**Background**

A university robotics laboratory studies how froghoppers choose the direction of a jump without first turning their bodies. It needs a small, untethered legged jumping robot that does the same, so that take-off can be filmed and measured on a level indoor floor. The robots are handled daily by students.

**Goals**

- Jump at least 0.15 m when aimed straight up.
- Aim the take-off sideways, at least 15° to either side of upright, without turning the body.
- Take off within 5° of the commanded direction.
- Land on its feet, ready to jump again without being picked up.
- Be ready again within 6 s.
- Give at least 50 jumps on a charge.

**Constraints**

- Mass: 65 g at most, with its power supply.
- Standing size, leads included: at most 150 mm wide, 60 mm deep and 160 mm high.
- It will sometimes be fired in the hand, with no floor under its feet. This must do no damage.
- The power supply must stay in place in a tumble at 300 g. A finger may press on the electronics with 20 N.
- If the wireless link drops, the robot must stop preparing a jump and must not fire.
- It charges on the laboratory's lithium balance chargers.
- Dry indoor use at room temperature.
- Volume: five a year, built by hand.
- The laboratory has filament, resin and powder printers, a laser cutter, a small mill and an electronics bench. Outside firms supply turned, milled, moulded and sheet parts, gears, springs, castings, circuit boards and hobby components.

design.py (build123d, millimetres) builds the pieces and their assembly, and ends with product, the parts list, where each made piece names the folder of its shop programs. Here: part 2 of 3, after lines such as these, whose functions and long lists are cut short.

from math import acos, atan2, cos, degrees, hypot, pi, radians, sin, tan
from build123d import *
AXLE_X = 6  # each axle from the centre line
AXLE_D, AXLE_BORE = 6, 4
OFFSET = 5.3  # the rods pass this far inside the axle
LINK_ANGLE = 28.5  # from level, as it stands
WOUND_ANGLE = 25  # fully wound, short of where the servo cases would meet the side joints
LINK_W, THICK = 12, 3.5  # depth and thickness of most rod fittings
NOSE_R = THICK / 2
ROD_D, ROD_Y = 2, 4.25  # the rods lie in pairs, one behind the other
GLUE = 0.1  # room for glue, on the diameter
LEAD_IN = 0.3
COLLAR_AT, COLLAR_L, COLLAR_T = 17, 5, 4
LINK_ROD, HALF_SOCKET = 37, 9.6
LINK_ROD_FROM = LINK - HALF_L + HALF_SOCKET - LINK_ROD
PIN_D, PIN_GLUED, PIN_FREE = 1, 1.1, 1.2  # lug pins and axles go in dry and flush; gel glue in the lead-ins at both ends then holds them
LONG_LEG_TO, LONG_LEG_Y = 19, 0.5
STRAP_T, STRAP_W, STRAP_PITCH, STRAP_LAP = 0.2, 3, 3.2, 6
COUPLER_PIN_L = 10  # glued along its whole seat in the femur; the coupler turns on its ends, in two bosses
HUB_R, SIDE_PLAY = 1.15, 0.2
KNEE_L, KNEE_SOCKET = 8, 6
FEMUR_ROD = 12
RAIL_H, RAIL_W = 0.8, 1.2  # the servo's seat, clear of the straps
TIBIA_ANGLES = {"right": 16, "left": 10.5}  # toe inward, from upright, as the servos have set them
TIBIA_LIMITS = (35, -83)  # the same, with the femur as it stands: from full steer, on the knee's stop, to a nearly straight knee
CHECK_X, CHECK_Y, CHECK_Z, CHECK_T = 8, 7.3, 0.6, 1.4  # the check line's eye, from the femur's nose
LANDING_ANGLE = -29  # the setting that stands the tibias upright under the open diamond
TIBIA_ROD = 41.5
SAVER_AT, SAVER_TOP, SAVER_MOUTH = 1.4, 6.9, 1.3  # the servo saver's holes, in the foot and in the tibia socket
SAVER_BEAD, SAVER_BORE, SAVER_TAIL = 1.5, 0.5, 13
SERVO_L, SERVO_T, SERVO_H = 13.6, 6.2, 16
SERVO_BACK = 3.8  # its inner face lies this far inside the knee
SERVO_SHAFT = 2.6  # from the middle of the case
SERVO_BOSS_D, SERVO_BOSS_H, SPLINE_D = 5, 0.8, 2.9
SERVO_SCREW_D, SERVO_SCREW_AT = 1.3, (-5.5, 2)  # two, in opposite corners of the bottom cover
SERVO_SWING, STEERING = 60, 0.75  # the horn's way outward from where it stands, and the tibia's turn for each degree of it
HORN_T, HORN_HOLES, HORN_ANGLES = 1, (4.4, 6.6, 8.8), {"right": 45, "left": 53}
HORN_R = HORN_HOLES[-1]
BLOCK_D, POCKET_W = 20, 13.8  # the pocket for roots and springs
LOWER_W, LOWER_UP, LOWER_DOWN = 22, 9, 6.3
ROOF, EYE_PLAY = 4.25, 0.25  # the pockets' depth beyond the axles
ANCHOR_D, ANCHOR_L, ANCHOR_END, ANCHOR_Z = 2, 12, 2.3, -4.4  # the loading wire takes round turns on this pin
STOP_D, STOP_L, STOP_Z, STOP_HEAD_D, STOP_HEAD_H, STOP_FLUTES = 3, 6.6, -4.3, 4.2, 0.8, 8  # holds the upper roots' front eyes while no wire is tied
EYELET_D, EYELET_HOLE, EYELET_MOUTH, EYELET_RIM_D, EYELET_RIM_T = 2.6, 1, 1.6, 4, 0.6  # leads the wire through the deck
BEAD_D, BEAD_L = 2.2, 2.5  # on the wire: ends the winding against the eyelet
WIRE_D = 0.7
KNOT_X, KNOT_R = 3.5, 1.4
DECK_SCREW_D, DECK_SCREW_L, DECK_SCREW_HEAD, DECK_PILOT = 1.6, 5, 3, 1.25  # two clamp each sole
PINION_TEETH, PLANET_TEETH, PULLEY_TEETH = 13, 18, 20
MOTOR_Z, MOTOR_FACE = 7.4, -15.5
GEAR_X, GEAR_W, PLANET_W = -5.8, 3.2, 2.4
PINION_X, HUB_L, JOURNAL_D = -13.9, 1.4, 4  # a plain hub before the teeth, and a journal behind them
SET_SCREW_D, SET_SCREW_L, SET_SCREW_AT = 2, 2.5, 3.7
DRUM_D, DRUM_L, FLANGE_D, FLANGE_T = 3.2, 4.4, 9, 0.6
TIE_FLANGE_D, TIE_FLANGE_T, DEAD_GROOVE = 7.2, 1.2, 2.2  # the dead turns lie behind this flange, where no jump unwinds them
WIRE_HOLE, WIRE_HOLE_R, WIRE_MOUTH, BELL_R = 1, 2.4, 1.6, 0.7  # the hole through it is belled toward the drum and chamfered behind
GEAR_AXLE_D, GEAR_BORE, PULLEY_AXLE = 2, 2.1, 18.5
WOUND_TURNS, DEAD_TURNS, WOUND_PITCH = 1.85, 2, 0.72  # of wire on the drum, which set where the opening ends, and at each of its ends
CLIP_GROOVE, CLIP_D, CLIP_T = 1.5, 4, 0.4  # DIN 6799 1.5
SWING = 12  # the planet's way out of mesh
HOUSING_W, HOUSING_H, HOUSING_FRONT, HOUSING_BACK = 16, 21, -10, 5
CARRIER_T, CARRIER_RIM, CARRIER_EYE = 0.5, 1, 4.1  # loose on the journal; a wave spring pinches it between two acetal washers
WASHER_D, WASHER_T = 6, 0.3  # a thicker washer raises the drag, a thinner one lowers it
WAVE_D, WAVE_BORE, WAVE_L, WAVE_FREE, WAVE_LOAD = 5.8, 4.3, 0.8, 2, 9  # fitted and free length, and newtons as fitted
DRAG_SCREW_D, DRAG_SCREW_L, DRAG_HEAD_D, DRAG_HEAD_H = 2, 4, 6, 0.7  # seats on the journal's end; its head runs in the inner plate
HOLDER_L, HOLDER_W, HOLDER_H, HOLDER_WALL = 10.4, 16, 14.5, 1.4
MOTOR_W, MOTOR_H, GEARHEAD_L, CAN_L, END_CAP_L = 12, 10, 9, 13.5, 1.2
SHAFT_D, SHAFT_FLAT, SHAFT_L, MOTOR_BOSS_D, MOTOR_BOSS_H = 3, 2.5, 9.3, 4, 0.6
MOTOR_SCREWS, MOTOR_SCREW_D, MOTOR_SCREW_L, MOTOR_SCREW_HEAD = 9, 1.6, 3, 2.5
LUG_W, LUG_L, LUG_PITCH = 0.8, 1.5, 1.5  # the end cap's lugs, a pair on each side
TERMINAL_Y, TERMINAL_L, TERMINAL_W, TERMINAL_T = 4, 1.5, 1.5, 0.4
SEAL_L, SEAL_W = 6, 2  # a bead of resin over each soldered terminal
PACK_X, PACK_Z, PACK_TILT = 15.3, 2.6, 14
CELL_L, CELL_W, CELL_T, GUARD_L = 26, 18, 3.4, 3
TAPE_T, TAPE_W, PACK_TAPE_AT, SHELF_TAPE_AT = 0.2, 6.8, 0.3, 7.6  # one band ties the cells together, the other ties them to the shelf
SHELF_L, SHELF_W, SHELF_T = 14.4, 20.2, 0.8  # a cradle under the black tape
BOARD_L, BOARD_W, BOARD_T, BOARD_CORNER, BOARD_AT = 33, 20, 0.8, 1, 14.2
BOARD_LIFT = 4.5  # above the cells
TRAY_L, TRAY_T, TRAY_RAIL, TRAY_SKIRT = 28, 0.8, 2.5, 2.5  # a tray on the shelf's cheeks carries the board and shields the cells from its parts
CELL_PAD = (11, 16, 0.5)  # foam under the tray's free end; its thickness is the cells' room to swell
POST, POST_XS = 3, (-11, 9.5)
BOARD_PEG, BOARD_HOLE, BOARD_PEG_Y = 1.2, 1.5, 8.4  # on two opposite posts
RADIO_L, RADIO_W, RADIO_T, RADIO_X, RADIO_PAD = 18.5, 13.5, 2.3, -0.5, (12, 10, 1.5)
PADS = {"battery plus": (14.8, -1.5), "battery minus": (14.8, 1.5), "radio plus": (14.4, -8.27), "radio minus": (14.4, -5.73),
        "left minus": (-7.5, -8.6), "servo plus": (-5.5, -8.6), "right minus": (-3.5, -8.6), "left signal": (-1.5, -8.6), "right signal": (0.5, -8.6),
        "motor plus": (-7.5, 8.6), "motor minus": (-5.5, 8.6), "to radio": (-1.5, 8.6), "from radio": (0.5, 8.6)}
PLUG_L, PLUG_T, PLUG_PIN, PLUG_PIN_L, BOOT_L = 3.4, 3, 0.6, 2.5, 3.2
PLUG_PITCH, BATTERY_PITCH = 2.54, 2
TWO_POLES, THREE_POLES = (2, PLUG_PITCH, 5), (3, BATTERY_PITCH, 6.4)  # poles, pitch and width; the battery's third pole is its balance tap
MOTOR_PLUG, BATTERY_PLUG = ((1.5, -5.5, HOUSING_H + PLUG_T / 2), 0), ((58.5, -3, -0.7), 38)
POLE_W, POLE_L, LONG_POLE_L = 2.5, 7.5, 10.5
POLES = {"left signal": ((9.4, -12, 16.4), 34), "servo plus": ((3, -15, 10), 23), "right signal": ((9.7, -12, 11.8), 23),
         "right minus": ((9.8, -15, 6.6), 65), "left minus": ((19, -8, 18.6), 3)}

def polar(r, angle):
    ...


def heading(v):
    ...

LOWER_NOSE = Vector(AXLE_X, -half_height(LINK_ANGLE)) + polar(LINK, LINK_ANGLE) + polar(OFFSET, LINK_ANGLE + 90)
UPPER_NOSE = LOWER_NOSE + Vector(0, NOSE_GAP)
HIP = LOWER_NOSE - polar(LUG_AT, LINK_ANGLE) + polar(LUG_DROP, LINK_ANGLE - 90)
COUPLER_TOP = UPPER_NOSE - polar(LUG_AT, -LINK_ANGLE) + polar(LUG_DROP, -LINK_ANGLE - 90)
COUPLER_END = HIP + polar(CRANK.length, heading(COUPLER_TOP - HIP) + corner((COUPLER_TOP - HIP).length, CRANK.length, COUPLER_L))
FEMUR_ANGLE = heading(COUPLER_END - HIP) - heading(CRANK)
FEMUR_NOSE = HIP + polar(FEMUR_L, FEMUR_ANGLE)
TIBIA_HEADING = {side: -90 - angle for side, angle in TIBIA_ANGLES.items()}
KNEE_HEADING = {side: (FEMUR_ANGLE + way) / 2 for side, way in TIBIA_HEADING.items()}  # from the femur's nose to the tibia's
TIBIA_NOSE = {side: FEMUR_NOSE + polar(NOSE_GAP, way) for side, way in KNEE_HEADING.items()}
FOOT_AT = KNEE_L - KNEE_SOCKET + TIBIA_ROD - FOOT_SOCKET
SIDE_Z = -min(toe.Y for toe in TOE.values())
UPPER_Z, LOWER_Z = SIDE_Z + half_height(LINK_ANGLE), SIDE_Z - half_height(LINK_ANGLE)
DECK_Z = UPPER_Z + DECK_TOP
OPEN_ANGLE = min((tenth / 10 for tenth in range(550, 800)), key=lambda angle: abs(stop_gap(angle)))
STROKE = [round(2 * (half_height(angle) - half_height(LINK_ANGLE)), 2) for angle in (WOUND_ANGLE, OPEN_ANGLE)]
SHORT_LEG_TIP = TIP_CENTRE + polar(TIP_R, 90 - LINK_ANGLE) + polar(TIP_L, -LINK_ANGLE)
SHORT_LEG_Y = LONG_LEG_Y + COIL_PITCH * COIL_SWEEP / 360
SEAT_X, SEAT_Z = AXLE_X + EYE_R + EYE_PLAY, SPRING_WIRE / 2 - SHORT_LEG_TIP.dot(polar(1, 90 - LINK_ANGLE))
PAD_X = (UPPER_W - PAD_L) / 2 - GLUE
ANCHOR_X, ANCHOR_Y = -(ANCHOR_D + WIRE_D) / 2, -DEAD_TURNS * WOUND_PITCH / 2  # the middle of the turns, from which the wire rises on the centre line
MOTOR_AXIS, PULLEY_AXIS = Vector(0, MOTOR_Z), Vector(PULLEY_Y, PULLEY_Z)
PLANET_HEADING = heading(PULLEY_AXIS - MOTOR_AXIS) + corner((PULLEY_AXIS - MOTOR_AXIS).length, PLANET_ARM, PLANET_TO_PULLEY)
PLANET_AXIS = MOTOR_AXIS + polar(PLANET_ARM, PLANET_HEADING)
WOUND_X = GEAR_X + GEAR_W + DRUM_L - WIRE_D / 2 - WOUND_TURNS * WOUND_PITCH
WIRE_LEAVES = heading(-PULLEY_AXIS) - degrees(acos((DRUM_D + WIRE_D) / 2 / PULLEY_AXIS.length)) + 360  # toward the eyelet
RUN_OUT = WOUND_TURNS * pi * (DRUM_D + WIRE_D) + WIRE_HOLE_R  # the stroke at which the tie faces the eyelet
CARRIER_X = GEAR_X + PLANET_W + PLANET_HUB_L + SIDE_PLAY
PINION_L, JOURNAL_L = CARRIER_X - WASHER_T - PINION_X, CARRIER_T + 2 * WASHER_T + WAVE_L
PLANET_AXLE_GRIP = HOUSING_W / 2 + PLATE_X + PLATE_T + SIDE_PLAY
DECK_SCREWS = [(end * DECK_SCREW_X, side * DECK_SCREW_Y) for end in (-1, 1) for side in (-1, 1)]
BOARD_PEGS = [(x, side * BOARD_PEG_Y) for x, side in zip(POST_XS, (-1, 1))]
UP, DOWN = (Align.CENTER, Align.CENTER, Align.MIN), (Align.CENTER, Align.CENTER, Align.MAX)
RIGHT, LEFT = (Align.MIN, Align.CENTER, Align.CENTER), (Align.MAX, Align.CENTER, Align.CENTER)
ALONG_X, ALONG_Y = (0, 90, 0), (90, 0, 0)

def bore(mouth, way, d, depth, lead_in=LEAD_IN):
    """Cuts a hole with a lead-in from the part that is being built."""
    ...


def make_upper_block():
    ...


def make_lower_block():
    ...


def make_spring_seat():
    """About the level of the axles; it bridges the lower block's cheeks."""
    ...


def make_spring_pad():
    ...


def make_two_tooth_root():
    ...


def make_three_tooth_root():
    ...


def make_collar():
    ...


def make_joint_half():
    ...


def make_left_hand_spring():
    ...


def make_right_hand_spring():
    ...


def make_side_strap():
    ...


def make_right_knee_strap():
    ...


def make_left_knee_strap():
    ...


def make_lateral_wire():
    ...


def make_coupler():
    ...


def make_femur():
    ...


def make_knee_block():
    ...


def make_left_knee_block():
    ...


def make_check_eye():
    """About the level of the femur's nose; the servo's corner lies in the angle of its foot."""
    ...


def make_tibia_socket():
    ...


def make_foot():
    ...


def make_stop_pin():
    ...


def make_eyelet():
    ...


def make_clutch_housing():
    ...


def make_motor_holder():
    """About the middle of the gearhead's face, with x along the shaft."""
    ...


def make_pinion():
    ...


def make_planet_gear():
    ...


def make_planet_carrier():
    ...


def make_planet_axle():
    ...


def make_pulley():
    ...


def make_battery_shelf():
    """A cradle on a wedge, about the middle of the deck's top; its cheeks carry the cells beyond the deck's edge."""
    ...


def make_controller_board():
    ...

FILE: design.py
def make_board_tray():
    """About the inner edge of the pack's top. Its floor runs on past the pouch, so that no edge of it meets a cell."""
    start, step, floor, inside = -SHELF_T, SHELF_TAPE_AT - TAPE_T, CELL_PAD[2], SHELF_W - 2 * SHELF_T
    along_pack = (Align.MIN, Align.CENTER, Align.MIN)
    with BuildPart() as tray:
        with BuildSketch(Plane.XZ):  # the rails stand on the shelf's cheeks, and on the band that crosses them
            Polygon((start, 0), (step, 0), (step, TAPE_T), (TRAY_L + start, TAPE_T), (TRAY_L + start, TRAY_RAIL), (start, TRAY_RAIL), align=None)
        extrude(amount=SHELF_W / 2, both=True)
        with Locations((start, 0, 0)):
            Box(TRAY_L, inside, floor, align=along_pack, mode=Mode.SUBTRACT)
        with Locations((start, 0, floor + TRAY_T)):
            Box(TRAY_L, inside, TRAY_RAIL, align=along_pack, mode=Mode.SUBTRACT)
        with BuildSketch(Plane.YZ.offset(start)):  # skirts are glued outside the cheeks
            y = SHELF_W / 2
            Polygon((y, 0), (y + GLUE, 0), (y + GLUE, LEAD_IN - TRAY_SKIRT), (y + GLUE + LEAD_IN, -TRAY_SKIRT), (y + GLUE + TRAY_T, -TRAY_SKIRT),
                    (y + GLUE + TRAY_T, TRAY_T), (y, TRAY_RAIL), align=None)
            mirror(about=Plane.YZ)
        extrude(amount=step - start)
        with Locations(*[(BOARD_AT + x, side * (SHELF_W - POST) / 2, floor) for x in POST_XS for side in (-1, 1)]):
            Box(POST, POST, BOARD_LIFT - floor, align=UP)
        with Locations(*[(BOARD_AT + x, y, BOARD_LIFT) for x, y in BOARD_PEGS]):
            Cylinder(BOARD_PEG / 2, BOARD_T, align=UP)
        chamfer(tray.edges().group_by(Axis.Z)[-1], 0.2)
    return tray.part


def make_cell_pad():
    with BuildPart() as pad:
        Box(*CELL_PAD, align=UP)
    return pad.part


def make_radio_pad():
    with BuildPart() as pad:
        Box(*RADIO_PAD, align=UP)
    return pad.part


# Bought parts


def rod(d, length, lead_in=0.1):
    with BuildPart() as stick:
        Cylinder(d / 2, length, align=UP)
        chamfer(stick.edges().filter_by(GeomType.CIRCLE), lead_in)
    return stick.part


def make_axle():
    with BuildPart() as tube:
        Cylinder(AXLE_D / 2, BLOCK_D)
        chamfer(tube.edges().filter_by(GeomType.CIRCLE), 0.2)
        Cylinder(AXLE_BORE / 2, BLOCK_D, mode=Mode.SUBTRACT)
    return tube.part


def motor_section():
    Circle(MOTOR_W / 2)
    Rectangle(MOTOR_W, MOTOR_H, mode=Mode.INTERSECT)


def make_gearhead():
    with BuildPart() as head:
        for z, t in ((0, 1.6), (-5, 0.6), (1 - GEARHEAD_L, 1)):  # plates
            with Locations((0, 0, z)):
                Box(MOTOR_W, MOTOR_H, t, align=DOWN)
        with Locations((MOTOR_W / 2 - 1.1, 1.1 - MOTOR_H / 2), (1.1 - MOTOR_W / 2, MOTOR_H / 2 - 1.1)):  # posts
            Cylinder(1, GEARHEAD_L, align=DOWN)
        with Locations((-2.4, -2, -5.6), (2.6, 2, -5.6)):  # first gears
            Cylinder(2.5, 2.4, align=DOWN)
        Cylinder(MOTOR_BOSS_D / 2, MOTOR_BOSS_H, align=UP)
        Cylinder(SHAFT_D / 2 + 0.03, 4, mode=Mode.SUBTRACT)
        with GridLocations(MOTOR_SCREWS, 0, 2, 1):
            Cylinder(MOTOR_SCREW_D / 2, 4, mode=Mode.SUBTRACT)
    return head.part


def make_motor_can():
    with BuildPart() as can:
        with BuildSketch(Plane.XY.offset(-GEARHEAD_L)):
            motor_section()
        extrude(amount=-CAN_L)
        with Locations((0, 0, -GEARHEAD_L - CAN_L)):  # notches for the end cap's lugs, with the tab that is staked over it between them
            with GridLocations(MOTOR_W, LUG_PITCH, 2, 2):
                Box(1.6, LUG_W, LUG_L, align=UP, mode=Mode.SUBTRACT)
        with Locations((0, 0, -GEARHEAD_L)):  # vents at the front
            with GridLocations(MOTOR_W, 0, 2, 1):
                Box(1.6, 1.8, 0.6, align=DOWN, mode=Mode.SUBTRACT)
        with Locations((0, 0, -GEARHEAD_L - CAN_L / 2)):  # pressed ribs locate the magnets
            with GridLocations(3, MOTOR_H, 2, 2):
                Box(0.8, 0.4, CAN_L / 2, mode=Mode.SUBTRACT)
    return can.part


def make_motor_end_cap():
    with BuildPart() as cap:
        with BuildSketch(Plane.XY.offset(-GEARHEAD_L - CAN_L)):
            motor_section()
        extrude(amount=-END_CAP_L)
        with Locations((0, 0, -GEARHEAD_L - CAN_L)):
            with GridLocations(MOTOR_W - 0.9, LUG_PITCH, 2, 2):
                Box(0.7, LUG_W, LUG_L, align=UP)
        with Locations((0, 0, -GEARHEAD_L - CAN_L - END_CAP_L)):
            Cylinder(2.5, 1.2, align=DOWN)  # rear bearing
            with GridLocations(2 * TERMINAL_Y, 0, 2, 1):
                Box(TERMINAL_T, TERMINAL_W, TERMINAL_L, align=DOWN)
    return cap.part


def make_terminal_seal():
    with BuildPart() as seal:
        with BuildSketch(Plane.YZ):
            Ellipse(SEAL_L / 2, TERMINAL_L + 0.3)
            Rectangle(SEAL_L, SEAL_L, align=(Align.CENTER, Align.MAX), mode=Mode.INTERSECT)
        extrude(amount=SEAL_W / 2, both=True)
        Box(TERMINAL_T, TERMINAL_W, TERMINAL_L, align=DOWN, mode=Mode.SUBTRACT)
    return seal.part


def make_motor_shaft():
    with BuildPart() as shaft:
        with Locations((0, 0, -4.5)):
            Cylinder(SHAFT_D / 2 - 0.01, SHAFT_L + 4.5, align=UP)
        with Locations((0, SHAFT_FLAT - SHAFT_D / 2, 1)):
            Box(SHAFT_D, SHAFT_D, SHAFT_L, align=(Align.CENTER, Align.MIN, Align.MIN), mode=Mode.SUBTRACT)
        with BuildSketch(Plane.XY.offset(-4.5)):  # the last gear
            Circle(3)
            with PolarLocations(3.1, 22):
                Rectangle(0.8, 0.45)
        extrude(amount=2.8)
    return shaft.part


def cross_recess(span, depth):
    """Cuts a screw's cross, down from the current locations."""
    for size in ((span, span / 4), (span / 4, span)):
        Box(*size, depth, align=DOWN, mode=Mode.SUBTRACT)


def make_servo_case():
    """About the middle of the case; the output stands on +z, toward +x."""
    with BuildPart() as case:
        Box(SERVO_L, SERVO_T, SERVO_H)
        fillet(case.edges().filter_by(Axis.Z), 0.4)
        with BuildSketch(Plane.XY.offset(-SERVO_H / 2 + 3), Plane.XY.offset(SERVO_H / 2 - 3.5)):  # seams of the two covers
            Rectangle(SERVO_L + 1, SERVO_T + 1)
            RectangleRounded(SERVO_L - 0.3, SERVO_T - 0.3, 0.3, mode=Mode.SUBTRACT)
        extrude(amount=0.2, mode=Mode.SUBTRACT)
        with Locations((SERVO_SHAFT, 0, SERVO_H / 2)):
            Cylinder(SERVO_BOSS_D / 2, SERVO_BOSS_H, align=UP)
        bore((SERVO_SHAFT, 0, SERVO_H / 2 + SERVO_BOSS_H), (0, 0, -1), SPLINE_D + 0.06, 4, 0)
        for side in (-1, 1):  # the covers' screws lie sunk
            with Locations(Plane((side * SERVO_SCREW_AT[0], side * SERVO_SCREW_AT[1], -SERVO_H / 2), z_dir=(0, 0, -1))):
                Cylinder(SERVO_SCREW_D / 2 + 0.15, 0.5, align=DOWN, mode=Mode.SUBTRACT)
                Cylinder(SERVO_SCREW_D / 2, 0.5, align=DOWN)
                cross_recess(0.9, 0.3)
    return case.part


def make_servo_horn():
    """With the output shaft, about the top of the case's boss."""
    with BuildPart() as horn:
        with BuildSketch(Plane.XY.offset(0.1)):
            Circle(2.3)
            with GridLocations(2 * HORN_R, 0, 2, 1):
                Circle(1.3)
            Polygon((-HORN_R, -1.3), (0, -1.7), (HORN_R, -1.3), (HORN_R, 1.3), (0, 1.7), (-HORN_R, 1.3), align=None)
            with Locations(*[(side * x, 0) for x in HORN_HOLES for side in (-1, 1)]):
                Circle(0.5, mode=Mode.SUBTRACT)
        extrude(amount=HORN_T)
        with Locations((0, 0, -3.9)):
            Cylinder(SPLINE_D / 2, 5.6, align=UP)
        fillet(horn.edges().sort_by(Axis.Z)[-1], 0.4)  # the horn's screw
        with Locations(horn.faces().sort_by(Axis.Z)[-1]):
            cross_recess(1.6, 0.5)
    return horn.part


def make_deck_screw():
    with BuildPart() as screw:
        Cylinder(DECK_SCREW_HEAD / 2, 1.3, align=UP)
        fillet(screw.edges().sort_by(Axis.Z)[-1], 0.6)
        Cylinder(DECK_SCREW_D / 2, DECK_SCREW_L, align=DOWN)
        chamfer(screw.edges().sort_by(Axis.Z)[0], 0.5)
        with Locations((0, 0, 1.3)):
            cross_recess(1.6, 0.7)
    return screw.part


def make_motor_screw():
    with BuildPart() as screw:
        Cylinder(MOTOR_SCREW_HEAD / 2, 0.9, align=UP)
        Cylinder(MOTOR_SCREW_D / 2, MOTOR_SCREW_L, align=DOWN)
        with Locations((0, 0, 0.9)):
            Box(MOTOR_SCREW_HEAD, 0.4, 0.45, align=DOWN, mode=Mode.SUBTRACT)
    return screw.part


def make_drag_screw():
    with BuildPart() as screw:
        Cylinder(DRAG_HEAD_D / 2, DRAG_HEAD_H, align=UP)
        Cylinder(DRAG_SCREW_D / 2, DRAG_SCREW_L, align=DOWN)
        chamfer(screw.edges().sort_by(Axis.Z)[0], 0.2)
        with Locations((0, 0, DRAG_HEAD_H)):
            cross_recess(1.8, 0.6)
    return screw.part


def ring(d, bore_d, length):
    with BuildPart() as tube:
        Cylinder(d / 2, length, align=UP)
        Cylinder(bore_d / 2, length, align=UP, mode=Mode.SUBTRACT)
    return tube.part


def make_wave_spring():
    return ring(WAVE_D, WAVE_BORE, WAVE_L)


def make_thrust_washer():
    return ring(WASHER_D, CARRIER_EYE, WASHER_T)


def make_set_screw():
    with BuildPart() as screw:
        Cylinder(SET_SCREW_D / 2, SET_SCREW_L, align=DOWN)
        chamfer(screw.edges().sort_by(Axis.Z)[0], 0.25)
        with BuildSketch():
            RegularPolygon(0.45, 6, major_radius=False)
        extrude(amount=-1, mode=Mode.SUBTRACT)
    return screw.part


def make_e_clip():
    with BuildPart() as clip:
        with BuildSketch():
            Circle(CLIP_D / 2)
            Circle(CLIP_GROOVE / 2, mode=Mode.SUBTRACT)
            Rectangle(CLIP_D, 1.28, align=(Align.MIN, Align.CENTER), mode=Mode.SUBTRACT)
        extrude(amount=CLIP_T)
    return clip.part


def turns(core_d, count, z=0, start=0):
    """Adds turns of the loading wire round a core on the z axis, from that height and angle."""
    with BuildLine(mode=Mode.PRIVATE):
        path = Pos(0, 0, z) * Rot(0, 0, start) * Helix(WOUND_PITCH, count * WOUND_PITCH, (core_d + WIRE_D) / 2, lefthand=True)
    with BuildSketch(Plane(path @ 0, z_dir=path % 0), mode=Mode.PRIVATE) as section:
        Circle(WIRE_D / 2)
    sweep(section.sketch, path, is_frenet=True)


def make_wound_wire():
    """From where it leaves the drum, round it, through the tie flange and round the dead turns to its melted end."""
    tie = WOUND_TURNS * WOUND_PITCH
    dead = tie + TIE_FLANGE_T + WIRE_D
    with BuildPart() as coil:
        with Locations((WIRE_HOLE_R, 0, tie - WIRE_D / 4)):
            Cylinder(WIRE_D / 2, dead - tie + WIRE_D / 2, align=UP)
        turns(DRUM_D, WOUND_TURNS, start=360 * WOUND_TURNS)
        turns(DRUM_D, DEAD_TURNS, dead)
        with Locations((WIRE_HOLE_R, 0, dead + DEAD_TURNS * WOUND_PITCH + WIRE_D / 4)):
            Sphere(WIRE_MOUTH / 2 - GLUE)
    return coil.part


def make_anchored_wire():
    with BuildPart() as coil:
        turns(ANCHOR_D, DEAD_TURNS)
    return coil.part


def make_saver_bead():
    with BuildPart() as bead:
        Sphere(SAVER_BEAD / 2)
        Cylinder(SAVER_BORE / 2, SAVER_BEAD, mode=Mode.SUBTRACT)
    return bead.part


def make_stop_bead():
    with BuildPart() as bead:
        Cylinder(BEAD_D / 2, BEAD_L, align=DOWN)
        chamfer(bead.edges().sort_by(Axis.Z)[0], LEAD_IN)
        Cylinder(WIRE_D / 2, BEAD_L, align=DOWN, mode=Mode.SUBTRACT)
    return bead.part


def make_knot():
    """The loading wire's tail, hitched three times and sealed to the lower block's front edge."""
    with BuildPart() as knot:
        for x, r in ((-1.7, KNOT_R - 0.3), (0, KNOT_R), (1.7, KNOT_R - 0.2)):
            with Locations((x, 0, 0)):
                Torus(r, 0.9, rotation=ALONG_X)
        Cylinder(0.8, 5.6, rotation=ALONG_X)
        Box(10, 10, 10, align=(Align.CENTER, Align.MIN, Align.MIN), mode=Mode.SUBTRACT)
    return knot.part


def make_cell():
    with BuildPart() as cell:
        Box(CELL_L, CELL_W, CELL_T, align=(Align.MIN, Align.CENTER, Align.MIN))
        fillet(cell.edges().filter_by(Axis.X), 1)
        fillet(cell.faces().sort_by(Axis.X)[0].edges(), 0.4)
    return cell.part


def make_cell_guard():
    with BuildPart() as guard:
        with Locations((CELL_L, 0, CELL_T / 2)):
            Box(GUARD_L, CELL_W - 1.5, CELL_T - 0.4, align=RIGHT)
        fillet(guard.faces().sort_by(Axis.X)[-1].edges(), 0.5)
    return guard.part


def band(width, bottom, corner_r):
    """A turn of tape from that level to the top of the cells."""
    with BuildPart() as tape:
        with BuildSketch(Plane.YZ):
            with Locations((0, CELL_T + bottom / 2)):
                RectangleRounded(width + 2 * TAPE_T, 2 * (CELL_T + TAPE_T) - bottom, corner_r + TAPE_T)
                RectangleRounded(width, 2 * CELL_T - bottom, corner_r, mode=Mode.SUBTRACT)
        extrude(amount=TAPE_W)
    return tape.part


def make_pack_tape():
    return band(CELL_W, 0, 1)


def make_shelf_tape():
    return band(SHELF_W, -TAPE_T - SHELF_T, 0.05)


def make_radio():
    with BuildPart() as radio:
        Box(RADIO_L, RADIO_W, 0.8, align=UP)
        with Locations((1.5, 0, 0)):  # the shield; the aerial lies beside it
            Box(RADIO_L - 4, RADIO_W - 3, RADIO_T, align=UP)
    return radio.part


def keyed_socket(poles, pitch, width):
    """It mates at z = 0 and lies below."""
    with BuildPart() as socket:
        Box(PLUG_T, width, PLUG_L, align=DOWN)
        chamfer(socket.edges().filter_by(Axis.Z), 0.3)
        with GridLocations(0, pitch, 1, poles):
            Cylinder(PLUG_PIN / 2, PLUG_PIN_L + 0.2, align=DOWN, mode=Mode.SUBTRACT)
        with Locations((PLUG_T / 2 - 0.4, 0, 0)):
            Box(0.8, 1, 1.6, align=DOWN, mode=Mode.SUBTRACT)
    return socket.part


def keyed_plug(poles, pitch, width):
    with BuildPart() as plug:
        Box(PLUG_T, width, PLUG_L, align=UP)
        chamfer(plug.edges().filter_by(Axis.Z) + plug.edges().group_by(Axis.Z)[0], 0.3)
        with GridLocations(0, pitch, 1, poles):
            Cylinder(PLUG_PIN / 2, PLUG_PIN_L, align=DOWN)
        with Locations((PLUG_T / 2 - 0.55, 0, 0)):
            Box(0.5, 0.8, 1.4, align=DOWN)
    return plug.part


def tail_boot(poles, pitch, width):
    """Clear strain relief over a connector's solder tails."""
    with BuildPart() as boot:
        with BuildSketch():
            RectangleRounded(PLUG_T, width, 0.8)
        with BuildSketch(Plane.XY.offset(BOOT_L)):
            RectangleRounded(PLUG_T - 1, width - 0.6, 0.8)
        loft()
        with GridLocations(0, pitch, 1, poles):
            Cylinder(0.5, BOOT_L, align=UP, mode=Mode.SUBTRACT)
    return boot.part


def pole(length):
    """A one-pole connector, along z."""
    with BuildPart() as housing:
        Box(POLE_W, POLE_W, length)
        chamfer(housing.edges(), 0.2)
        for end in (-1, 1):
            with Locations((0, 0, end * length / 2)):
                Box(POLE_W - 0.7, POLE_W - 0.7, 2, mode=Mode.SUBTRACT)
    return housing.part


def standing(point, angle=0.0):
    """The place of a right-hand linkage piece: its origin at (x, z), its x at that angle above level."""
    return Pos(point.X, 0, SIDE_Z + point.Y) * Rot(0, -angle, 0)


def geared(x, axis, angle):
    """The place of a piece whose z runs to the right along a gear axis (y, z), its x at that angle above +y."""
    return Plane((x, axis.X, DECK_Z + axis.Y), (0, cos(radians(angle)), sin(radians(angle))), (1, 0, 0)).location


def meshed(line, phase, teeth, other_teeth):
    """Where a tooth of the driven gear points, if one of the driver's points at phase and the centres lie along line."""
    return line + 180 + (180 + (line - phase) * teeth) / other_teeth


def spot(place, x=0.0, y=0.0, z=0.0):
    return [round(v, 4) for v in (place * Pos(x, y, z)).position]


if __name__ == "__main__":
    SIDES = {"right": Pos(), "left": Rot(0, 0, 180)}
    OVER, LENGTHWISE, CROSSWISE = Rot(180, 0, 0), Rot(*ALONG_X), Rot(*ALONG_Y)
    both = lambda place: [turn * place for turn in SIDES.values()]
    paired = lambda places, x, z=0: [place * Pos(x, side * ROD_Y, z) * LENGTHWISE for place in places for side in (-1, 1)]
    pinned = lambda point, length: [Pos(*spot(place)) * CROSSWISE * Pos(0, 0, -length / 2) for place in both(standing(point))]
    crossed = lambda place: [place * Pos(0, -STRAP_PITCH, 0), place * OVER, place * Pos(0, STRAP_PITCH, 0)]

    lower_link = Pos(AXLE_X, 0, LOWER_Z) * Rot(0, -LINK_ANGLE, 0)
    upper_link = Pos(0, 0, 2 * SIDE_Z) * OVER * lower_link
    links = {f"{side} {level} link": turn * link for level, link in (("upper", upper_link), ("lower", lower_link)) for side, turn in SIDES.items()}
    side_joints = both(standing((UPPER_NOSE + LOWER_NOSE) / 2))
    knee_joints = [turn * standing((FEMUR_NOSE + TIBIA_NOSE[side]) / 2, KNEE_HEADING[side] + 90) for side, turn in SIDES.items()]
    femurs, knees = both(standing(HIP, FEMUR_ANGLE)), both(standing(FEMUR_NOSE, FEMUR_ANGLE))
    tibias = [turn * standing(TIBIA_NOSE[side], TIBIA_HEADING[side]) for side, turn in SIDES.items()]
    feet = [tibia * Pos(FOOT_AT, 0, 0) for tibia in tibias]
    couplers = both(standing(COUPLER_TOP, heading(COUPLER_END - COUPLER_TOP)))
    servos = [knee * Pos(SERVO_L / 2 - SERVO_BACK, 0, NOSE_R + RAIL_H + SERVO_T / 2) * Rot(-90 * way, 0, 0) for knee, way in zip(knees, (1, -1))]  # both outputs face the back
    horns = [servo * Pos(SERVO_SHAFT, 0, SERVO_H / 2 + SERVO_BOSS_H) * Rot(0, 0, way * (HORN_ANGLES[side] + FEMUR_ANGLE)) for servo, way, side in zip(servos, (1, -1), SIDES)]
    saver_beads = [foot * Pos(SAVER_AT, 0, NOSE_R - SAVER_MOUTH / 2 + SAVER_BEAD / 2 / sin(radians(45))) for foot in feet]
    deck = Pos(0, 0, DECK_Z)
    motor, pinion = geared(MOTOR_FACE, MOTOR_AXIS, 0), geared(PINION_X, MOTOR_AXIS, -90)
    planet_phase = meshed(PLANET_HEADING, -90, PINION_TEETH, PLANET_TEETH)
    pulley_phase = meshed(heading(PULLEY_AXIS - PLANET_AXIS), planet_phase, PLANET_TEETH, PULLEY_TEETH)
    pulley_phase += 360 / PULLEY_TEETH * round((WIRE_LEAVES - 360 * WOUND_TURNS - pulley_phase) * PULLEY_TEETH / 360)  # by whole teeth, to suit the turns on the drum
    drag_screw = geared(PINION_X + PINION_L + JOURNAL_L, MOTOR_AXIS, 0)
    planet_axle = geared(-HOUSING_W / 2 - SIDE_PLAY / 2, PLANET_AXIS, 90) * OVER
    pack = deck * Pos(PACK_X, 0, PACK_Z) * Rot(0, PACK_TILT, 0)
    board = pack * Pos(BOARD_AT, 0, 2 * CELL_T + BOARD_LIFT + BOARD_T)  # its back, which faces up
    radio = board * Pos(RADIO_X, 0, RADIO_PAD[2])
    sloped = lambda middle, slope: deck * Pos(middle) * Rot(0, 90 - slope, 0)
    poles = {name: sloped(*place) for name, place in POLES.items()}
    motor_plug, battery_plug = sloped(*MOTOR_PLUG) * OVER, sloped(*BATTERY_PLUG)
    radio_plug = board * Pos(PADS["radio plus"][0], PADS["radio plus"][1] + PLUG_PITCH / 2, PLUG_L)
    plugs = [motor_plug, radio_plug]
    boots = [place * Pos(0, 0, PLUG_L) for place in (*plugs, motor_plug * OVER)]
    battery_boots = [place * Pos(0, 0, PLUG_L) for place in (battery_plug, battery_plug * OVER)]

    axle, two_tooth_root, three_tooth_root, collar, half = make_axle(), make_two_tooth_root(), make_three_tooth_root(), make_collar(), make_joint_half()
    left_spring, right_spring = make_left_hand_spring(), make_right_hand_spring()
    link_rod, femur_rod, tibia_rod = (rod(ROD_D, length) for length in (LINK_ROD, FEMUR_ROD, TIBIA_ROD))
    lug_pin, coupler_pin = rod(PIN_D, LINK_W), rod(PIN_D, COUPLER_PIN_L)
    side_strap, right_strap, left_strap, lateral_wire = make_side_strap(), make_right_knee_strap(), make_left_knee_strap(), make_lateral_wire()
    coupler, femur, tibia_socket, foot = make_coupler(), make_femur(), make_tibia_socket(), make_foot()
    case, horn, motor_screw, deck_screw = make_servo_case(), make_servo_horn(), make_motor_screw(), make_deck_screw()
    spring_seat, spring_pad, saver_bead, washer, seal = make_spring_seat(), make_spring_pad(), make_saver_bead(), make_thrust_washer(), make_terminal_seal()
    cell, guard, check_eye = make_cell(), make_cell_guard(), make_check_eye()
    socket, plug, boot, battery_boot, short_pole = keyed_socket(*TWO_POLES), keyed_plug(*TWO_POLES), tail_boot(*TWO_POLES), tail_boot(*THREE_POLES), pole(POLE_L)

    assembly = Compound(children=[
        Pos(0, 0, UPPER_Z) * make_upper_block(),  # Upper block-1
        Pos(0, 0, LOWER_Z) * make_lower_block(),  # Lower block-1
        *[Pos(x, 0, z) * CROSSWISE * axle for z in (UPPER_Z, LOWER_Z) for x in (AXLE_X, -AXLE_X)],  # Axle
        Pos(0, -BLOCK_D / 2, UPPER_Z + STOP_Z) * CROSSWISE * make_stop_pin(),  # Stop pin-1

        Pos(0, 0, UPPER_Z + ROOF) * make_eyelet(),  # Eyelet-1
        Pos(0, 0, UPPER_Z + ROOF - EYELET_RIM_T + STROKE[0]) * make_stop_bead(),  # Stop bead-1
        Pos(ANCHOR_X, ANCHOR_END, LOWER_Z + ANCHOR_Z) * CROSSWISE * rod(ANCHOR_D, ANCHOR_L, 0.2),  # Anchor pin-1
        Pos(ANCHOR_X, 0, LOWER_Z + ANCHOR_Z) * CROSSWISE * make_anchored_wire(),  # Anchored wire-1
        *[place * spring_seat for place in both(Plane.YZ.offset(SEAT_X).location * Pos(0, LOWER_Z, 0))],  # Spring seat
        *[place * spring_pad for place in both(Pos(PAD_X, 0, UPPER_Z + SEAT_Z))],  # Spring pad
        Pos(KNOT_X, -BLOCK_D / 2, LOWER_Z - LOWER_DOWN) * make_knot(),  # Knot-1
        *[links[name] * two_tooth_root for name in ("left upper link", "right lower link")],  # Two-tooth root
        *[links[name] * three_tooth_root for name in ("right upper link", "left lower link")],  # Three-tooth root
        *[link * left_spring for link in links.values()],  # Left-hand spring
        *[link * right_spring for link in links.values()],  # Right-hand spring
        *[place * link_rod for place in paired(links.values(), LINK_ROD_FROM, OFFSET)],  # Link rod
        *[link * Pos(COLLAR_AT, 0, OFFSET) * collar for link in links.values()],  # Collar
        *[place * half for place in both(standing(UPPER_NOSE, -LINK_ANGLE)) + both(standing(LOWER_NOSE, LINK_ANGLE))],  # Joint half
        *[place * side_strap for joint in side_joints for place in crossed(joint)],  # Side strap
        *[place * right_strap for place in crossed(knee_joints[0])],  # Right knee strap
        *[place * left_strap for place in crossed(knee_joints[1])],  # Left knee strap
        *[place * turn * lateral_wire for joint in (side_joints, knee_joints) for place, turn in zip(joint, SIDES.values())],  # Lateral wire
        *[place * coupler for place in couplers],  # Coupler
        *[place * lug_pin for place in pinned(COUPLER_TOP, LINK_W) + pinned(HIP, LINK_W)],  # Lug pin
        *[place * coupler_pin for place in pinned(COUPLER_END, COUPLER_PIN_L)],  # Coupler pin
        *[place * femur for place in femurs],  # Femur
        *[place * femur_rod for place in paired(knees, KNEE_SOCKET - KNEE_L - FEMUR_ROD)],  # Femur rod
        knees[0] * make_knee_block(),  # Knee block-1
        knees[1] * make_left_knee_block(),  # Left knee block-1
        *[place * Rot(0, 0, 180) * tibia_socket for place in tibias],  # Tibia socket
        *[place * tibia_rod for place in paired(tibias, KNEE_L - KNEE_SOCKET)],  # Tibia rod
        *[place * foot for place in feet],  # Foot
        *[place * saver_bead for place in saver_beads],  # Saver bead
        *[place * case for place in servos],  # Servo
        *[place * horn for place in horns],  # Servo horn
        *[knee * Pos(0, way * CHECK_Y, 0) * check_eye for knee, way in zip(knees, (1, -1))],  # Check eye
        deck * make_clutch_housing(),  # Clutch housing-1
        deck * Pos(MOTOR_FACE, 0, MOTOR_Z) * make_motor_holder(),  # Motor holder-1
        *[deck * Pos(x, y, 0) * deck_screw for x, y in DECK_SCREWS],  # Deck screw
        motor * make_gearhead(),  # Gearhead-1
        motor * make_motor_can(),  # Motor can-1
        motor * make_motor_end_cap(),  # Motor end cap-1
        motor * make_motor_shaft(),  # Motor shaft-1
        *[motor * Pos(side * TERMINAL_Y, 0, -GEARHEAD_L - CAN_L - END_CAP_L) * seal for side in (-1, 1)],  # Terminal seal
        *[motor * Pos(side * MOTOR_SCREWS / 2, 0, HOLDER_WALL) * motor_screw for side in (-1, 1)],  # Motor screw
        pinion * make_pinion(),  # Pinion-1
        deck * Pos(PINION_X + SET_SCREW_AT, 0, MOTOR_Z + SHAFT_FLAT - SHAFT_D / 2 + SET_SCREW_L) * make_set_screw(),  # Set screw-1
        geared(GEAR_X, PLANET_AXIS, planet_phase) * make_planet_gear(),  # Planet gear-1
        geared(CARRIER_X, MOTOR_AXIS, PLANET_HEADING) * make_planet_carrier(),  # Planet carrier-1
        *[geared(x, MOTOR_AXIS, 0) * washer for x in (CARRIER_X - WASHER_T, CARRIER_X + CARRIER_T)],  # Thrust washer
        drag_screw * Pos(0, 0, -WAVE_L) * make_wave_spring(),  # Wave spring-1
        drag_screw * make_drag_screw(),  # Drag screw-1
        planet_axle * make_planet_axle(),  # Planet axle-1
        planet_axle * Pos(0, 0, -PLANET_AXLE_GRIP - CLIP_T - 0.025) * Rot(0, 0, -90) * make_e_clip(),  # E-clip-1
        geared(GEAR_X, PULLEY_AXIS, pulley_phase) * make_pulley(),  # Pulley-1
        geared(HOUSING_W / 2 - PULLEY_AXLE, PULLEY_AXIS, 0) * rod(GEAR_AXLE_D, PULLEY_AXLE),  # Pulley axle-1
        geared(WOUND_X, PULLEY_AXIS, pulley_phase) * make_wound_wire(),  # Wound wire-1
        deck * make_battery_shelf(),  # Battery shelf-1
        *[pack * Pos(0, 0, z) * cell for z in (0, CELL_T)],  # Cell
        *[pack * Pos(0, 0, z) * guard for z in (0, CELL_T)],  # Cell guard
        pack * Pos(PACK_TAPE_AT, 0, 0) * make_pack_tape(),  # Pack tape-1
        pack * Pos(SHELF_TAPE_AT, 0, 0) * make_shelf_tape(),  # Shelf tape-1
        pack * Pos(CELL_L - CELL_PAD[0] / 2, 0, 2 * CELL_T) * make_cell_pad(),  # Cell pad-1
        pack * Pos(0, 0, 2 * CELL_T) * make_board_tray(),  # Board tray-1
        board * OVER * make_controller_board(),  # Controller board-1
        board * Pos(RADIO_X, 0, 0) * make_radio_pad(),  # Radio pad-1
        radio * make_radio(),  # Radio-1
        *[place * socket for place in plugs],  # Socket
        *[place * plug for place in plugs],  # Plug
        *[place * boot for place in boots],  # Boot
        battery_plug * keyed_socket(*THREE_POLES),  # Battery socket-1
        battery_plug * keyed_plug(*THREE_POLES),  # Battery plug-1
        *[place * battery_boot for place in battery_boots],  # Battery boot
        poles["left signal"] * pole(LONG_POLE_L),  # Long connector-1
        *[place * short_pole for name, place in poles.items() if name != "left signal"],  # Connector
    ])

    X, Y = [1, 0, 0], [0, 1, 0]
    copies = lambda piece, *numbers: [f"{piece}-{n}" for n in numbers]
    roots = ["Three-tooth root-1", "Two-tooth root-1", "Two-tooth root-2", "Three-tooth root-2"]
    knee_blocks = ["Knee block-1", "Left knee block-1"]
    twos = lambda piece, n: copies(piece, 2 * n - 1, 2 * n)
    side_straps = lambda n: copies("Side strap", 3 * n - 2, 3 * n - 1, 3 * n)
    knee_straps = lambda side: copies(f"{side.title()} knee strap", 1, 2, 3)
    hinge = lambda name, on, moves, at, axis, **more: {"name": name, "type": "hinge", "on": on, "moves": moves, "at": at, "axis": axis, **more}
    on_axis = lambda axis: spot(geared(GEAR_X + GEAR_W / 2, axis, 0))

    # Each spring, 70 N mm a radian, gives 67 N mm wound and 35 N mm where the wire runs out: 0.19 J in all, for a jump of about 0.19 m.
    # Wound, each tip presses on steel with 14 N. The lower seats carry that to the cheeks, whose resin then has 4 MPa of tension at most.
    # The wave spring drags the carrier on two acetal faces with 7 to 14 N mm, at a friction of 0.15 to 0.3; 0.1 mm of wear takes 8 % of that.
    # The wire carries 5.6 to 6.8 N, which with that drag asks 0.02 to 0.03 N m of the motor for four seconds; only a friction over 0.7 would stall it.
    # The load draws the planet into mesh with under 4 N mm, which the drag overcomes when the motor reverses.
    # Winding ends when the bead, crimped and glued on the wire, meets the eyelet: the stall loads the wire with about 26 N, and not the links.
    # No knot carries that pull: the wire leaves the pulley over the bell, which leaves it about 140 of its 200 N, and two turns at each end pass a tenth to its tails.
    # The turns on the anchor pin are the adjuster: the tail is drawn up after the first shots have set the wire, and only then sealed.
    WIRE_PER_DEGREE = radians(1) * (DRUM_D + WIRE_D) / 2
    WOUND, RELEASED, STRETCHED = (int(mm / WIRE_PER_DEGREE * PULLEY_TEETH / PINION_TEETH) for mm in (STROKE[0], RUN_OUT, STROKE[1]))
    aim = lambda *inward: {f"{side} servo": round((TIBIA_ANGLES[side] - angle) / STEERING, 2) for side, angle in zip(SIDES, inward)}
    # The horns keep the aim for 0.2 s after the motor reverses, until the planet is out and the toes have left; then the controller swings them out,
    # and back as it winds. They take 0.08 s of a flight of 0.35 s, and from an upward jump the robot lands on upright tibias, each toe within 2 mm
    # of plumb under its knee: the landing, up to 0.14 J, folds the diamond and goes into the main springs. From a steered jump it tumbles.
    LANDING = aim(LANDING_ANGLE, LANDING_ANGLE)
    PIVOT_RANGE = [WOUND_ANGLE - LINK_ANGLE, round(OPEN_ANGLE - LINK_ANGLE, 1)]

    bodies = {"frame": ["Upper block-1"], "lower block": ["Lower block-1", "Axle-3", "Axle-4", *twos("Spring seat", 1), "Anchor pin-1", "Anchored wire-1", "Knot-1", "Stop bead-1"],
              "pinion": ["Motor shaft-1", "Pinion-1", "Set screw-1", "Thrust washer-1", "Wave spring-1", "Drag screw-1"],
              "carrier": ["Planet carrier-1", "Thrust washer-2"], "planet axle": ["Planet axle-1", "E-clip-1"], "planet": ["Planet gear-1"], "pulley": ["Pulley-1", "Wound wire-1"]}
    joins = [*[[f"Axle-{n}", "Upper block-1" if n < 3 else "Lower block-1", "glue"] for n in (1, 2, 3, 4)],
             *[[copy, "Upper block-1", "glue"] for copy in ("Stop pin-1", "Eyelet-1", "Clutch housing-1", "Battery shelf-1", *twos("Spring pad", 1))],
             *[[copy, "Lower block-1", "glue"] for copy in (*twos("Spring seat", 1), "Anchor pin-1", "Knot-1")], ["Anchored wire-1", "Anchor pin-1", "tie"],
             *[[copy, "Motor end cap-1", "glue"] for copy in twos("Terminal seal", 1)], ["Pulley axle-1", "Clutch housing-1", "glue"], ["Wound wire-1", "Pulley-1", "tie"],
             ["Pinion-1", "Motor shaft-1", "glue"],  # medium retaining compound, since the teeth leave the set screw little thread; it locks that screw, the drag screw and the motor's too
             ["Cell-2", "Cell-1", "glue"], *[[f"Cell guard-{n}", f"Cell-{n}", "glue"] for n in (1, 2)],  # each guard comes welded and taped to its cell
             *[["Pack tape-1", other, "glue"] for other in ("Cell-1", "Cell-2")], *[["Shelf tape-1", other, "glue"] for other in ("Cell-2", "Battery shelf-1")], ["Cell-1", "Battery shelf-1", "glue"],
             *[["Board tray-1", other, "glue"] for other in ("Battery shelf-1", "Cell pad-1", "Controller board-1")], ["Cell pad-1", "Cell-2", "glue"],
             ["Radio pad-1", "Controller board-1", "glue"], ["Radio-1", "Radio pad-1", "glue"],
             ["Socket-1", "Clutch housing-1", "glue"], ["Socket-2", "Controller board-1", "solder"],
             *[[f"Plug-{n}", f"Socket-{n}", "press"] for n in (1, 2)], ["Battery plug-1", "Battery socket-1", "press"],  # held by sprung contacts, and pulled by hand
             *[[f"Boot-{n}", half_of, "glue"] for n, half_of in enumerate(("Plug-1", "Plug-2", "Socket-1"), 1)],
             *[[f"Battery boot-{n}", half_of, "glue"] for n, half_of in enumerate(("Battery plug-1", "Battery socket-1"), 1)]]
    joints = [hinge("motor", "frame", "pinion", on_axis(MOTOR_AXIS), X, range=[WOUND, STRETCHED], after=LANDING),
              hinge("pulley", "frame", "pulley", on_axis(PULLEY_AXIS), X),
              {"name": "stroke", "type": "cord", "on": "frame", "moves": "lower block", "at": [0, 0, UPPER_Z + ROOF], "axis": [0, 0, -1], "range": STROKE}]  # the links keep it plumb, not its weight
    couples = [{"follows": "planet", "drive": "motor", "ratio": -PINION_TEETH / PLANET_TEETH, "between": ["Planet gear-1", "Pinion-1"]},
               {"follows": "pulley", "drive": "planet", "ratio": -PLANET_TEETH / PULLEY_TEETH, "between": ["Pulley-1", "Planet gear-1"]},
               {"follows": "planet roll", "drive": "clutch", "ratio": PINION_TEETH / PLANET_TEETH, "between": ["Planet gear-1", "Pinion-1"]},
               {"follows": "stroke", "drive": "pulley", "ratio": WIRE_PER_DEGREE, "drum": "Pulley-1"}]
    drives = [{"joint": "motor", "by": ["Gearhead-1", "Motor shaft-1"], "rated": 0.04, "peak": 0.048, "speed": 360}]  # the peak is the H-bridge's limit
    stops = [{"joint": "clutch", "at": end, "between": ["Planet axle-1", "Clutch housing-1"]} for end in (0, SWING)]
    stops += [{"joint": "stroke", "at": STROKE[0], "between": ["Stop bead-1", "Eyelet-1"]}]
    loops, slings = [], []
    springs = [{"copy": "Wave spring-1", "from": ["carrier", spot(drag_screw, z=-WAVE_L)], "to": ["pinion", spot(drag_screw)]}]

    for n, (name, link) in enumerate(links.items(), 1):
        fittings = [roots[n - 1], f"Collar-{n}", f"Joint half-{n}"]
        bodies[name] = [*fittings, *twos("Link rod", n), f"Lug pin-{n}", f"Left-hand spring-{n}", f"Right-hand spring-{n}"]
        joins += [[stick, fitting, "glue"] for stick in twos("Link rod", n) for fitting in fittings] + [[f"Lug pin-{n}", f"Joint half-{n}", "glue"]]
        for piece, hand in (("Left-hand spring", 1), ("Right-hand spring", -1)):
            springs.append({"copy": f"{piece}-{n}", "from": ["frame" if n < 3 else "lower block", spot(link, SHORT_LEG_TIP.X, hand * SHORT_LEG_Y, SHORT_LEG_TIP.Y)],
                            "to": [name, spot(link, LONG_LEG_TO, hand * LONG_LEG_Y, OFFSET)]})

    for n, (side, turn) in enumerate(SIDES.items(), 1):
        at = lambda point: spot(turn * standing(point))
        down, up = spot(turn, y=1), spot(turn, y=-1)  # axes about which a piece that points outward sinks or rises
        knee = knee_blocks[n - 1]
        knee_range = [TIBIA_ANGLES[side] - angle for angle in TIBIA_LIMITS]
        bodies |= {f"{side} side wire": [f"Lateral wire-{n}"], f"{side} coupler": [f"Coupler-{n}"],
                   f"{side} femur": [f"Femur-{n}", f"Coupler pin-{n}", *twos("Femur rod", n), knee, f"Servo-{n}", f"Check eye-{n}"], f"{side} horn": [f"Servo horn-{n}"],
                   f"{side} knee wire": [f"Lateral wire-{n + 2}"], f"{side} tibia": [f"Tibia socket-{n}", *twos("Tibia rod", n), f"Foot-{n}", f"Saver bead-{n}"]}
        joins += [[f"Coupler pin-{n}", f"Femur-{n}", "glue"]]
        joins += [[stick, end, "glue"] for stick in twos("Femur rod", n) for end in (f"Femur-{n}", knee)]
        joins += [[stick, f"{end}-{n}", "glue"] for stick in twos("Tibia rod", n) for end in ("Tibia socket", "Foot")]
        joins += [[f"Servo-{n}", other, "glue"] for other in (knee, f"Check eye-{n}")]
        joins += [[band, end, "glue"] for band in side_straps(n) for end in copies("Joint half", n, n + 2)]
        joins += [[band, end, "glue"] for band in knee_straps(side) for end in (knee, f"Tibia socket-{n}")]
        joints += [hinge(f"{side} pivot", "frame", f"{side} upper link", spot(turn * upper_link), down, range=PIVOT_RANGE),
                   hinge(f"{side} upper nose", f"{side} upper link", f"{side} side wire", at(UPPER_NOSE), up, range=PIVOT_RANGE),
                   hinge(f"{side} lower nose", f"{side} side wire", f"{side} lower link", at(LOWER_NOSE), up, range=PIVOT_RANGE),
                   hinge(f"{side} coupler", f"{side} upper link", f"{side} coupler", at(COUPLER_TOP), up),
                   hinge(f"{side} hip", f"{side} lower link", f"{side} femur", at(HIP), down),
                   hinge(f"{side} servo", f"{side} femur", f"{side} horn", spot(horns[n - 1]), up, range=[round(knee_range[0] / STEERING, 2), SERVO_SWING]),
                   hinge(f"{side} knee", f"{side} femur", f"{side} knee wire", at(FEMUR_NOSE), up, range=[a / 2 for a in knee_range]),
                   hinge(f"{side} tibia", f"{side} knee wire", f"{side} tibia", at(TIBIA_NOSE[side]), up, range=[a / 2 for a in knee_range])]
        stops += [{"joint": f"{side} pivot", "at": PIVOT_RANGE[1], "between": [roots[n - 1], "Stop pin-1"]},
                  {"joint": f"{side} tibia", "at": knee_range[0] / 2, "between": [f"Tibia socket-{n}", knee]}]
        loops += [{"between": [f"{side} lower link", "lower block"], "at": spot(turn * lower_link), "axis": Y},
                  {"between": [f"{side} coupler", f"{side} femur"], "at": at(COUPLER_END), "axis": Y}]
        couples += [{"follows": f"{side} upper nose", "drive": f"{side} lower nose", "ratio": 1, "between": copies("Joint half", n, n + 2), "friction": True, "planet": True},
                    {"follows": f"{side} knee", "drive": f"{side} tibia", "ratio": 1, "between": [knee, f"Tibia socket-{n}"], "friction": True, "planet": True},
                    {"follows": f"{side} tibia", "drive": f"{side} servo", "ratio": STEERING / 2, "cable": True}]  # the knee may also open ahead of the horn against the inner line, or fold against the saver
        slings += [[band, f"{side} upper link", f"{side} lower link"] for band in side_straps(n)]
        slings += [[band, f"{side} femur", f"{side} tibia"] for band in knee_straps(side)]
        drives.append({"joint": f"{side} servo", "by": [f"Servo-{n}", f"Servo horn-{n}"], "rated": 0.007, "peak": 0.02, "speed": 750})

    couples += [{"follows": "left pivot", "drive": "right pivot", "ratio": 1, "between": [roots[1], roots[0]]}]  # the lower roots mesh in the same way

    joints += [hinge("clutch", "frame", "carrier", on_axis(MOTOR_AXIS), X, range=[0, SWING], holds_by=["Planet carrier-1", "Thrust washer-1"]),
               hinge("planet roll", "carrier", "planet axle", on_axis(PLANET_AXIS), X), hinge("planet", "planet axle", "planet", on_axis(PLANET_AXIS), X)]

    put = lambda names, way, travel: {"put": [names] if isinstance(names, str) else names, "from": list(way), "travel": travel}
    formed = lambda names, how: [{"put": [name], "in_place": how} for name in names]
    along = lambda place, x=0, y=0, z=0: [round(b - a, 4) for a, b in zip(spot(place), spot(place, x, y, z))]
    FRONT, ABOVE, BELOW, FROM_LEFT, ON_PACK = (0, -1, 0), (0, 0, 1), (0, 0, -1), (-1, 0, 0), along(pack, z=1)
    order = [{"group": name, "steps": [
        {"put": [roots[n - 1]]}, put(twos("Link rod", n), along(link, 1), 10), put(f"Collar-{n}", along(link, 1), 32), put(f"Joint half-{n}", along(link, 1), 14),
        put(f"Left-hand spring-{n}", along(link, -1), 30), put(f"Right-hand spring-{n}", along(link, -1), 30)]} for n, (name, link) in enumerate(links.items(), 1)]
    # Each pair of links goes in meshed and open to 74 degrees, where the springs are all but relaxed and the axles slip through their coils.
    # The lower seats are then glued on over the springs' tips.
    order += [{"group": f"{level} links", "steps": [{"put": [f"@right {level} link"]}, put(f"@left {level} link", FROM_LEFT, 10)]} for level in ("upper", "lower")]
    order += [{"put": ["Upper block-1"]}, put("Eyelet-1", BELOW, 18), put(twos("Spring pad", 1), BELOW, 16), put("@upper links", BELOW, 20), put(copies("Axle", 1, 2), FRONT, 24), put("Stop pin-1", FRONT, 8),
              {"group": "lower half", "steps": [{"put": ["Lower block-1"]}, put("Anchor pin-1", FRONT, 16), put("@lower links", ABOVE, 20), put(copies("Axle", 3, 4), FRONT, 24),
                                                put("Spring seat-1", X, 3), put("Spring seat-2", FROM_LEFT, 3)]},
              put("@lower half", BELOW, 20), put(copies("Lateral wire", 1, 2), FRONT, 18), *formed(side_straps(1) + side_straps(2), "wound")]  # the staples hold the noses for their straps, and are then twisted tight
    for n, (side, turn) in enumerate(SIDES.items(), 1):
        outward, downward = along(femurs[n - 1], 1), along(tibias[n - 1], 1)
        order += [{"group": f"{side} leg", "steps": [
                      {"put": [f"Femur-{n}"]}, put(twos("Femur rod", n), outward, 8), put(knee_blocks[n - 1], outward, 10), put(f"Tibia socket-{n}", downward, 10),
                      put(f"Lateral wire-{n + 2}", FRONT, 18), *formed(knee_straps(side), "wound"),
                      put(twos("Tibia rod", n), downward, 10), put(f"Foot-{n}", downward, 8), put([f"Servo-{n}", f"Servo horn-{n}"], along(knees[n - 1], z=1), 15),
                      put(f"Check eye-{n}", outward, 5)]},
                  put(f"@{side} leg", BELOW, 25), put(f"Lug pin-{n + 2}", FRONT, 15),
                  put(f"Coupler-{n}", along(turn, -1), 12), put([f"Lug pin-{n}", f"Coupler pin-{n}"], FRONT, 15), put(f"Saver bead-{n}", along(tibias[n - 1], z=1), 3)]
    order += [{"group": "pinion", "steps": [{"put": ["Pinion-1"]}, put("Thrust washer-1", X, 4)]},
              {"group": "pulley", "steps": [{"put": ["Pulley-1"]}, *formed(["Wound wire-1"], "tied")]},
              {"group": "clutch", "steps": [
                  {"put": ["Clutch housing-1"]}, put("Planet carrier-1", Y, 15), put("@pinion", FROM_LEFT, 10), put("Thrust washer-2", X, 12), put("Wave spring-1", X, 12), put("Drag screw-1", X, 14),
                  put("Planet gear-1", FRONT, 12), put("Planet axle-1", FROM_LEFT, 12), put("E-clip-1", FRONT, 10),
                  {"put": ["@pulley"], "path": [[0, 0.26, 0.8], [0, 15, 0]]}, put("Pulley axle-1", FROM_LEFT, 22)]},
              put("@clutch", ABOVE, 10),
              {"group": "winding motor", "steps": [
                  {"put": ["Motor holder-1"]}, put(["Gearhead-1", "Motor can-1", "Motor end cap-1", "Motor shaft-1"], FROM_LEFT, 22), put(copies("Motor screw", 1, 2), X, 6),
                  *formed(twos("Terminal seal", 1), "poured")]},
              put("@winding motor", FROM_LEFT, 25), put(copies("Deck screw", 1, 2), ABOVE, 20), put("Set screw-1", ABOVE, 6),
              *formed(["Stop bead-1"], "threaded"), *formed(["Anchored wire-1", "Knot-1"], "tied"), put("Battery shelf-1", ABOVE, 8), put(copies("Deck screw", 3, 4), ABOVE, 15),
              {"group": "cells", "steps": [{"put": ["Cell-1", "Cell guard-1"]}, put(["Cell-2", "Cell guard-2"], ON_PACK, 8), *formed(["Pack tape-1"], "wound")]},
              put("@cells", ON_PACK, 12), *formed(["Shelf tape-1"], "wound"), put("Cell pad-1", ON_PACK, 4), put("Board tray-1", ON_PACK, 8),
              {"group": "boards", "steps": [
                  {"put": ["Controller board-1"]}, put("Socket-2", ON_PACK, 8), put("Radio pad-1", ON_PACK, 8), put("Radio-1", ON_PACK, 8)]},
              put("@boards", ON_PACK, 15), put(["Long connector-1", *copies("Connector", 1, 2, 3, 4)], FRONT, 10),
              put("Plug-2", ON_PACK, 8), put("Boot-2", ON_PACK, 8)]
    for place, fixed, fixed_boot, free, free_boot in ((motor_plug, "Socket-1", "Boot-3", "Plug-1", "Boot-1"),  # the battery is plugged in last
                                                      (battery_plug, "Battery socket-1", "Battery boot-2", "Battery plug-1", "Battery boot-1")):
        order += [put(fixed, ABOVE, 8), put(fixed_boot, along(place, z=-1), 4), put(free, along(place, z=1), 6), put(free_boot, along(place, z=1), 4)]

    def lead(d, finish, *ways):
        """A cable through points on the frame, (x, y, z above the deck), and through points that name their body."""
        return {"d": d, "finish": finish, "through": [way if isinstance(way[0], str) else ["frame", spot(deck, *way)] for way in ways]}

    end = lambda place, x=0, y=0, z=0, way=1, body="frame": [body, spot(place, x, y, z), along(place, z=way)]
    pad = lambda name, way: end(board, *PADS[name], 0, way)
    boot_tail = lambda place, y, way: [end(place, 0, y, z, way) for z in (-0.6, BOOT_L)[::way]]
    tail = lambda n, side, way: boot_tail(boots[n - 1], side * PLUG_PITCH / 2, way)
    battery_tail = lambda n, side, way: boot_tail(battery_boots[n - 1], side * BATTERY_PITCH, way)
    pole_end = lambda name, side, x=0: end(poles[name], x, 0, side * ((LONG_POLE_L if name == "left signal" else POLE_L) / 2 - 1))
    cell_end = lambda level, y, way=1: ["frame", spot(pack, CELL_L + GUARD_L, y, (level + 0.5) * CELL_T), along(pack, way)]
    terminal = lambda side: end(motor, side * TERMINAL_Y, 0, -GEARHEAD_L - CAN_L - END_CAP_L - TERMINAL_L, -1)
    leaves = PULLEY_AXIS + polar((DRUM_D + WIRE_D) / 2, pulley_phase + 360 * WOUND_TURNS)
    RED_WIRE, BLACK_WIRE, BROWN, ORANGE, BLUE = "#a8323c plastic", "#33343c plastic", "#5a3f3a plastic", "#d8903c plastic", "#6f86b0 plastic"

    # Rails: two cells in series give 7.4 V, 2.6 A at most, through the battery plug, which is the only switch and fits no other socket, and a 1.1 A fuse.
    #   7.4 V: H-bridge, limited to 0.14 A -> motor plug -> orange leads -> gearmotor; no brake or encoder, the shunt tells the stall.
    #   5 V, 2 A step-down converter, which loses 0.3 W at most: both servos, 0.3 A each stalled, through the one-pole connectors; each signal comes from a timer pin.
    #   3.3 V, 0.25 A regulator: microcontroller, 20 mA, and radio, 15 mA, through the radio plug; two blue wires carry its serial line.
    #   There is no stop button: loss of radio puts the H-bridge to sleep, and the springs stay wound.
    #   A balance charger charges the pack through its socket, whose middle pole taps the link between the cells; each cell's guard reads its own thermistor.
    cables = [
        lead(WIRE_D, "#4a4f55 plastic", (WOUND_X, leaves.X, leaves.Y), (0.1, -0.5, 1.2), ["frame", [0, 0, DECK_Z - 1], BELOW],
             ["frame", [0, 0, UPPER_Z + ROOF], BELOW], ["lower block", [0, 0, LOWER_Z + ANCHOR_Z], BELOW]),  # loading wire
        lead(WIRE_D, "#d5dbcd plastic", *[["lower block", [x, y, LOWER_Z + z]] for x, y, z in
                                          ((0, 2 * ANCHOR_Y, ANCHOR_Z), (0, 2 * ANCHOR_Y, -LOWER_DOWN - 0.4), (0.8, -4, -LOWER_DOWN - 0.9), (KNOT_X - 1.5, 1 - BLOCK_D / 2, -LOWER_DOWN - 0.6))]),  # its tail
        lead(0.5, BLACK_WIRE, cell_end(1, 5), end(pack, CELL_L + GUARD_L + CELL_T / 2, 5, CELL_T, -1), cell_end(0, 5, -1)),  # links the cells
        lead(0.8, RED_WIRE, cell_end(1, -4.3), (47.3, -3.4, -5), (50.2, -3.4, -8.5), *battery_tail(2, 1, -1)),
        lead(0.8, BLACK_WIRE, cell_end(0, -1.7), (47.3, -2.6, -5.2), (50.2, -2.6, -8.5), *battery_tail(2, -1, -1)),
        lead(0.5, BLUE, cell_end(0, 5), end(pack, CELL_L + GUARD_L + 1.5, 1, CELL_T / 2)[:2], (47.3, -3, -4.6), (50.2, -3, -7.9), *battery_tail(2, 0, -1)),  # balance tap
        lead(2, "#e6e4dc plastic", cell_end(0.5, -3), (47.3, -3, -5.1), (50.2, -3, -8.5), end(battery_boots[1], 0, 0, BOOT_L, -1)),  # sleeve over the pack's leads
        lead(0.8, RED_WIRE, *battery_tail(1, -1, 1), (64.2, -4, 6.2), (60.5, -3, 10.5), (53.5, -2, 11.6), (48.5, -1.5, 11.5), pad("battery plus", -1)),
        lead(0.8, BLACK_WIRE, *battery_tail(1, 1, 1), (63.6, -1, 6.2), (57.5, 1, 9.3), (49, 1.5, 10.6), pad("battery minus", -1)),
        lead(0.7, RED_WIRE, *tail(2, -1, 1), (46, -7.5, 19.5), (39.5, -6.5, 21.8), (33.5, -6, 20), end(radio, -2, -6, 0.8, -1)),
        lead(0.7, BLACK_WIRE, *tail(2, 1, 1), (46.5, -5.7, 18.8), (38, -5.9, 19.8), end(radio, 0, -6, 0.8, -1)),
        lead(0.5, ORANGE, terminal(-1), (-42.2, -4, 9.3), (-39.5, -4, 13), (-31.5, -4, 14.8), (-22, -4, 15.8), (-15, -4, 19.8), *tail(1, 1, -1)),
        lead(0.5, ORANGE, terminal(1), (-42.2, 4, 9.3), (-39, 4, 12.7), (-31, 4, 14), (-27.5, 2, 18), (-22.5, -2, 21.3), (-14.5, -6, 22.8), *tail(1, -1, -1)),
        lead(0.6, RED_WIRE, *tail(3, -1, 1), (13, -3, 21), (19, 5, 19), pad("motor plus", -1)),
        lead(0.6, BLACK_WIRE, *tail(3, 1, 1), (13, -1, 22.5), (21, 6, 20), pad("motor minus", -1)),
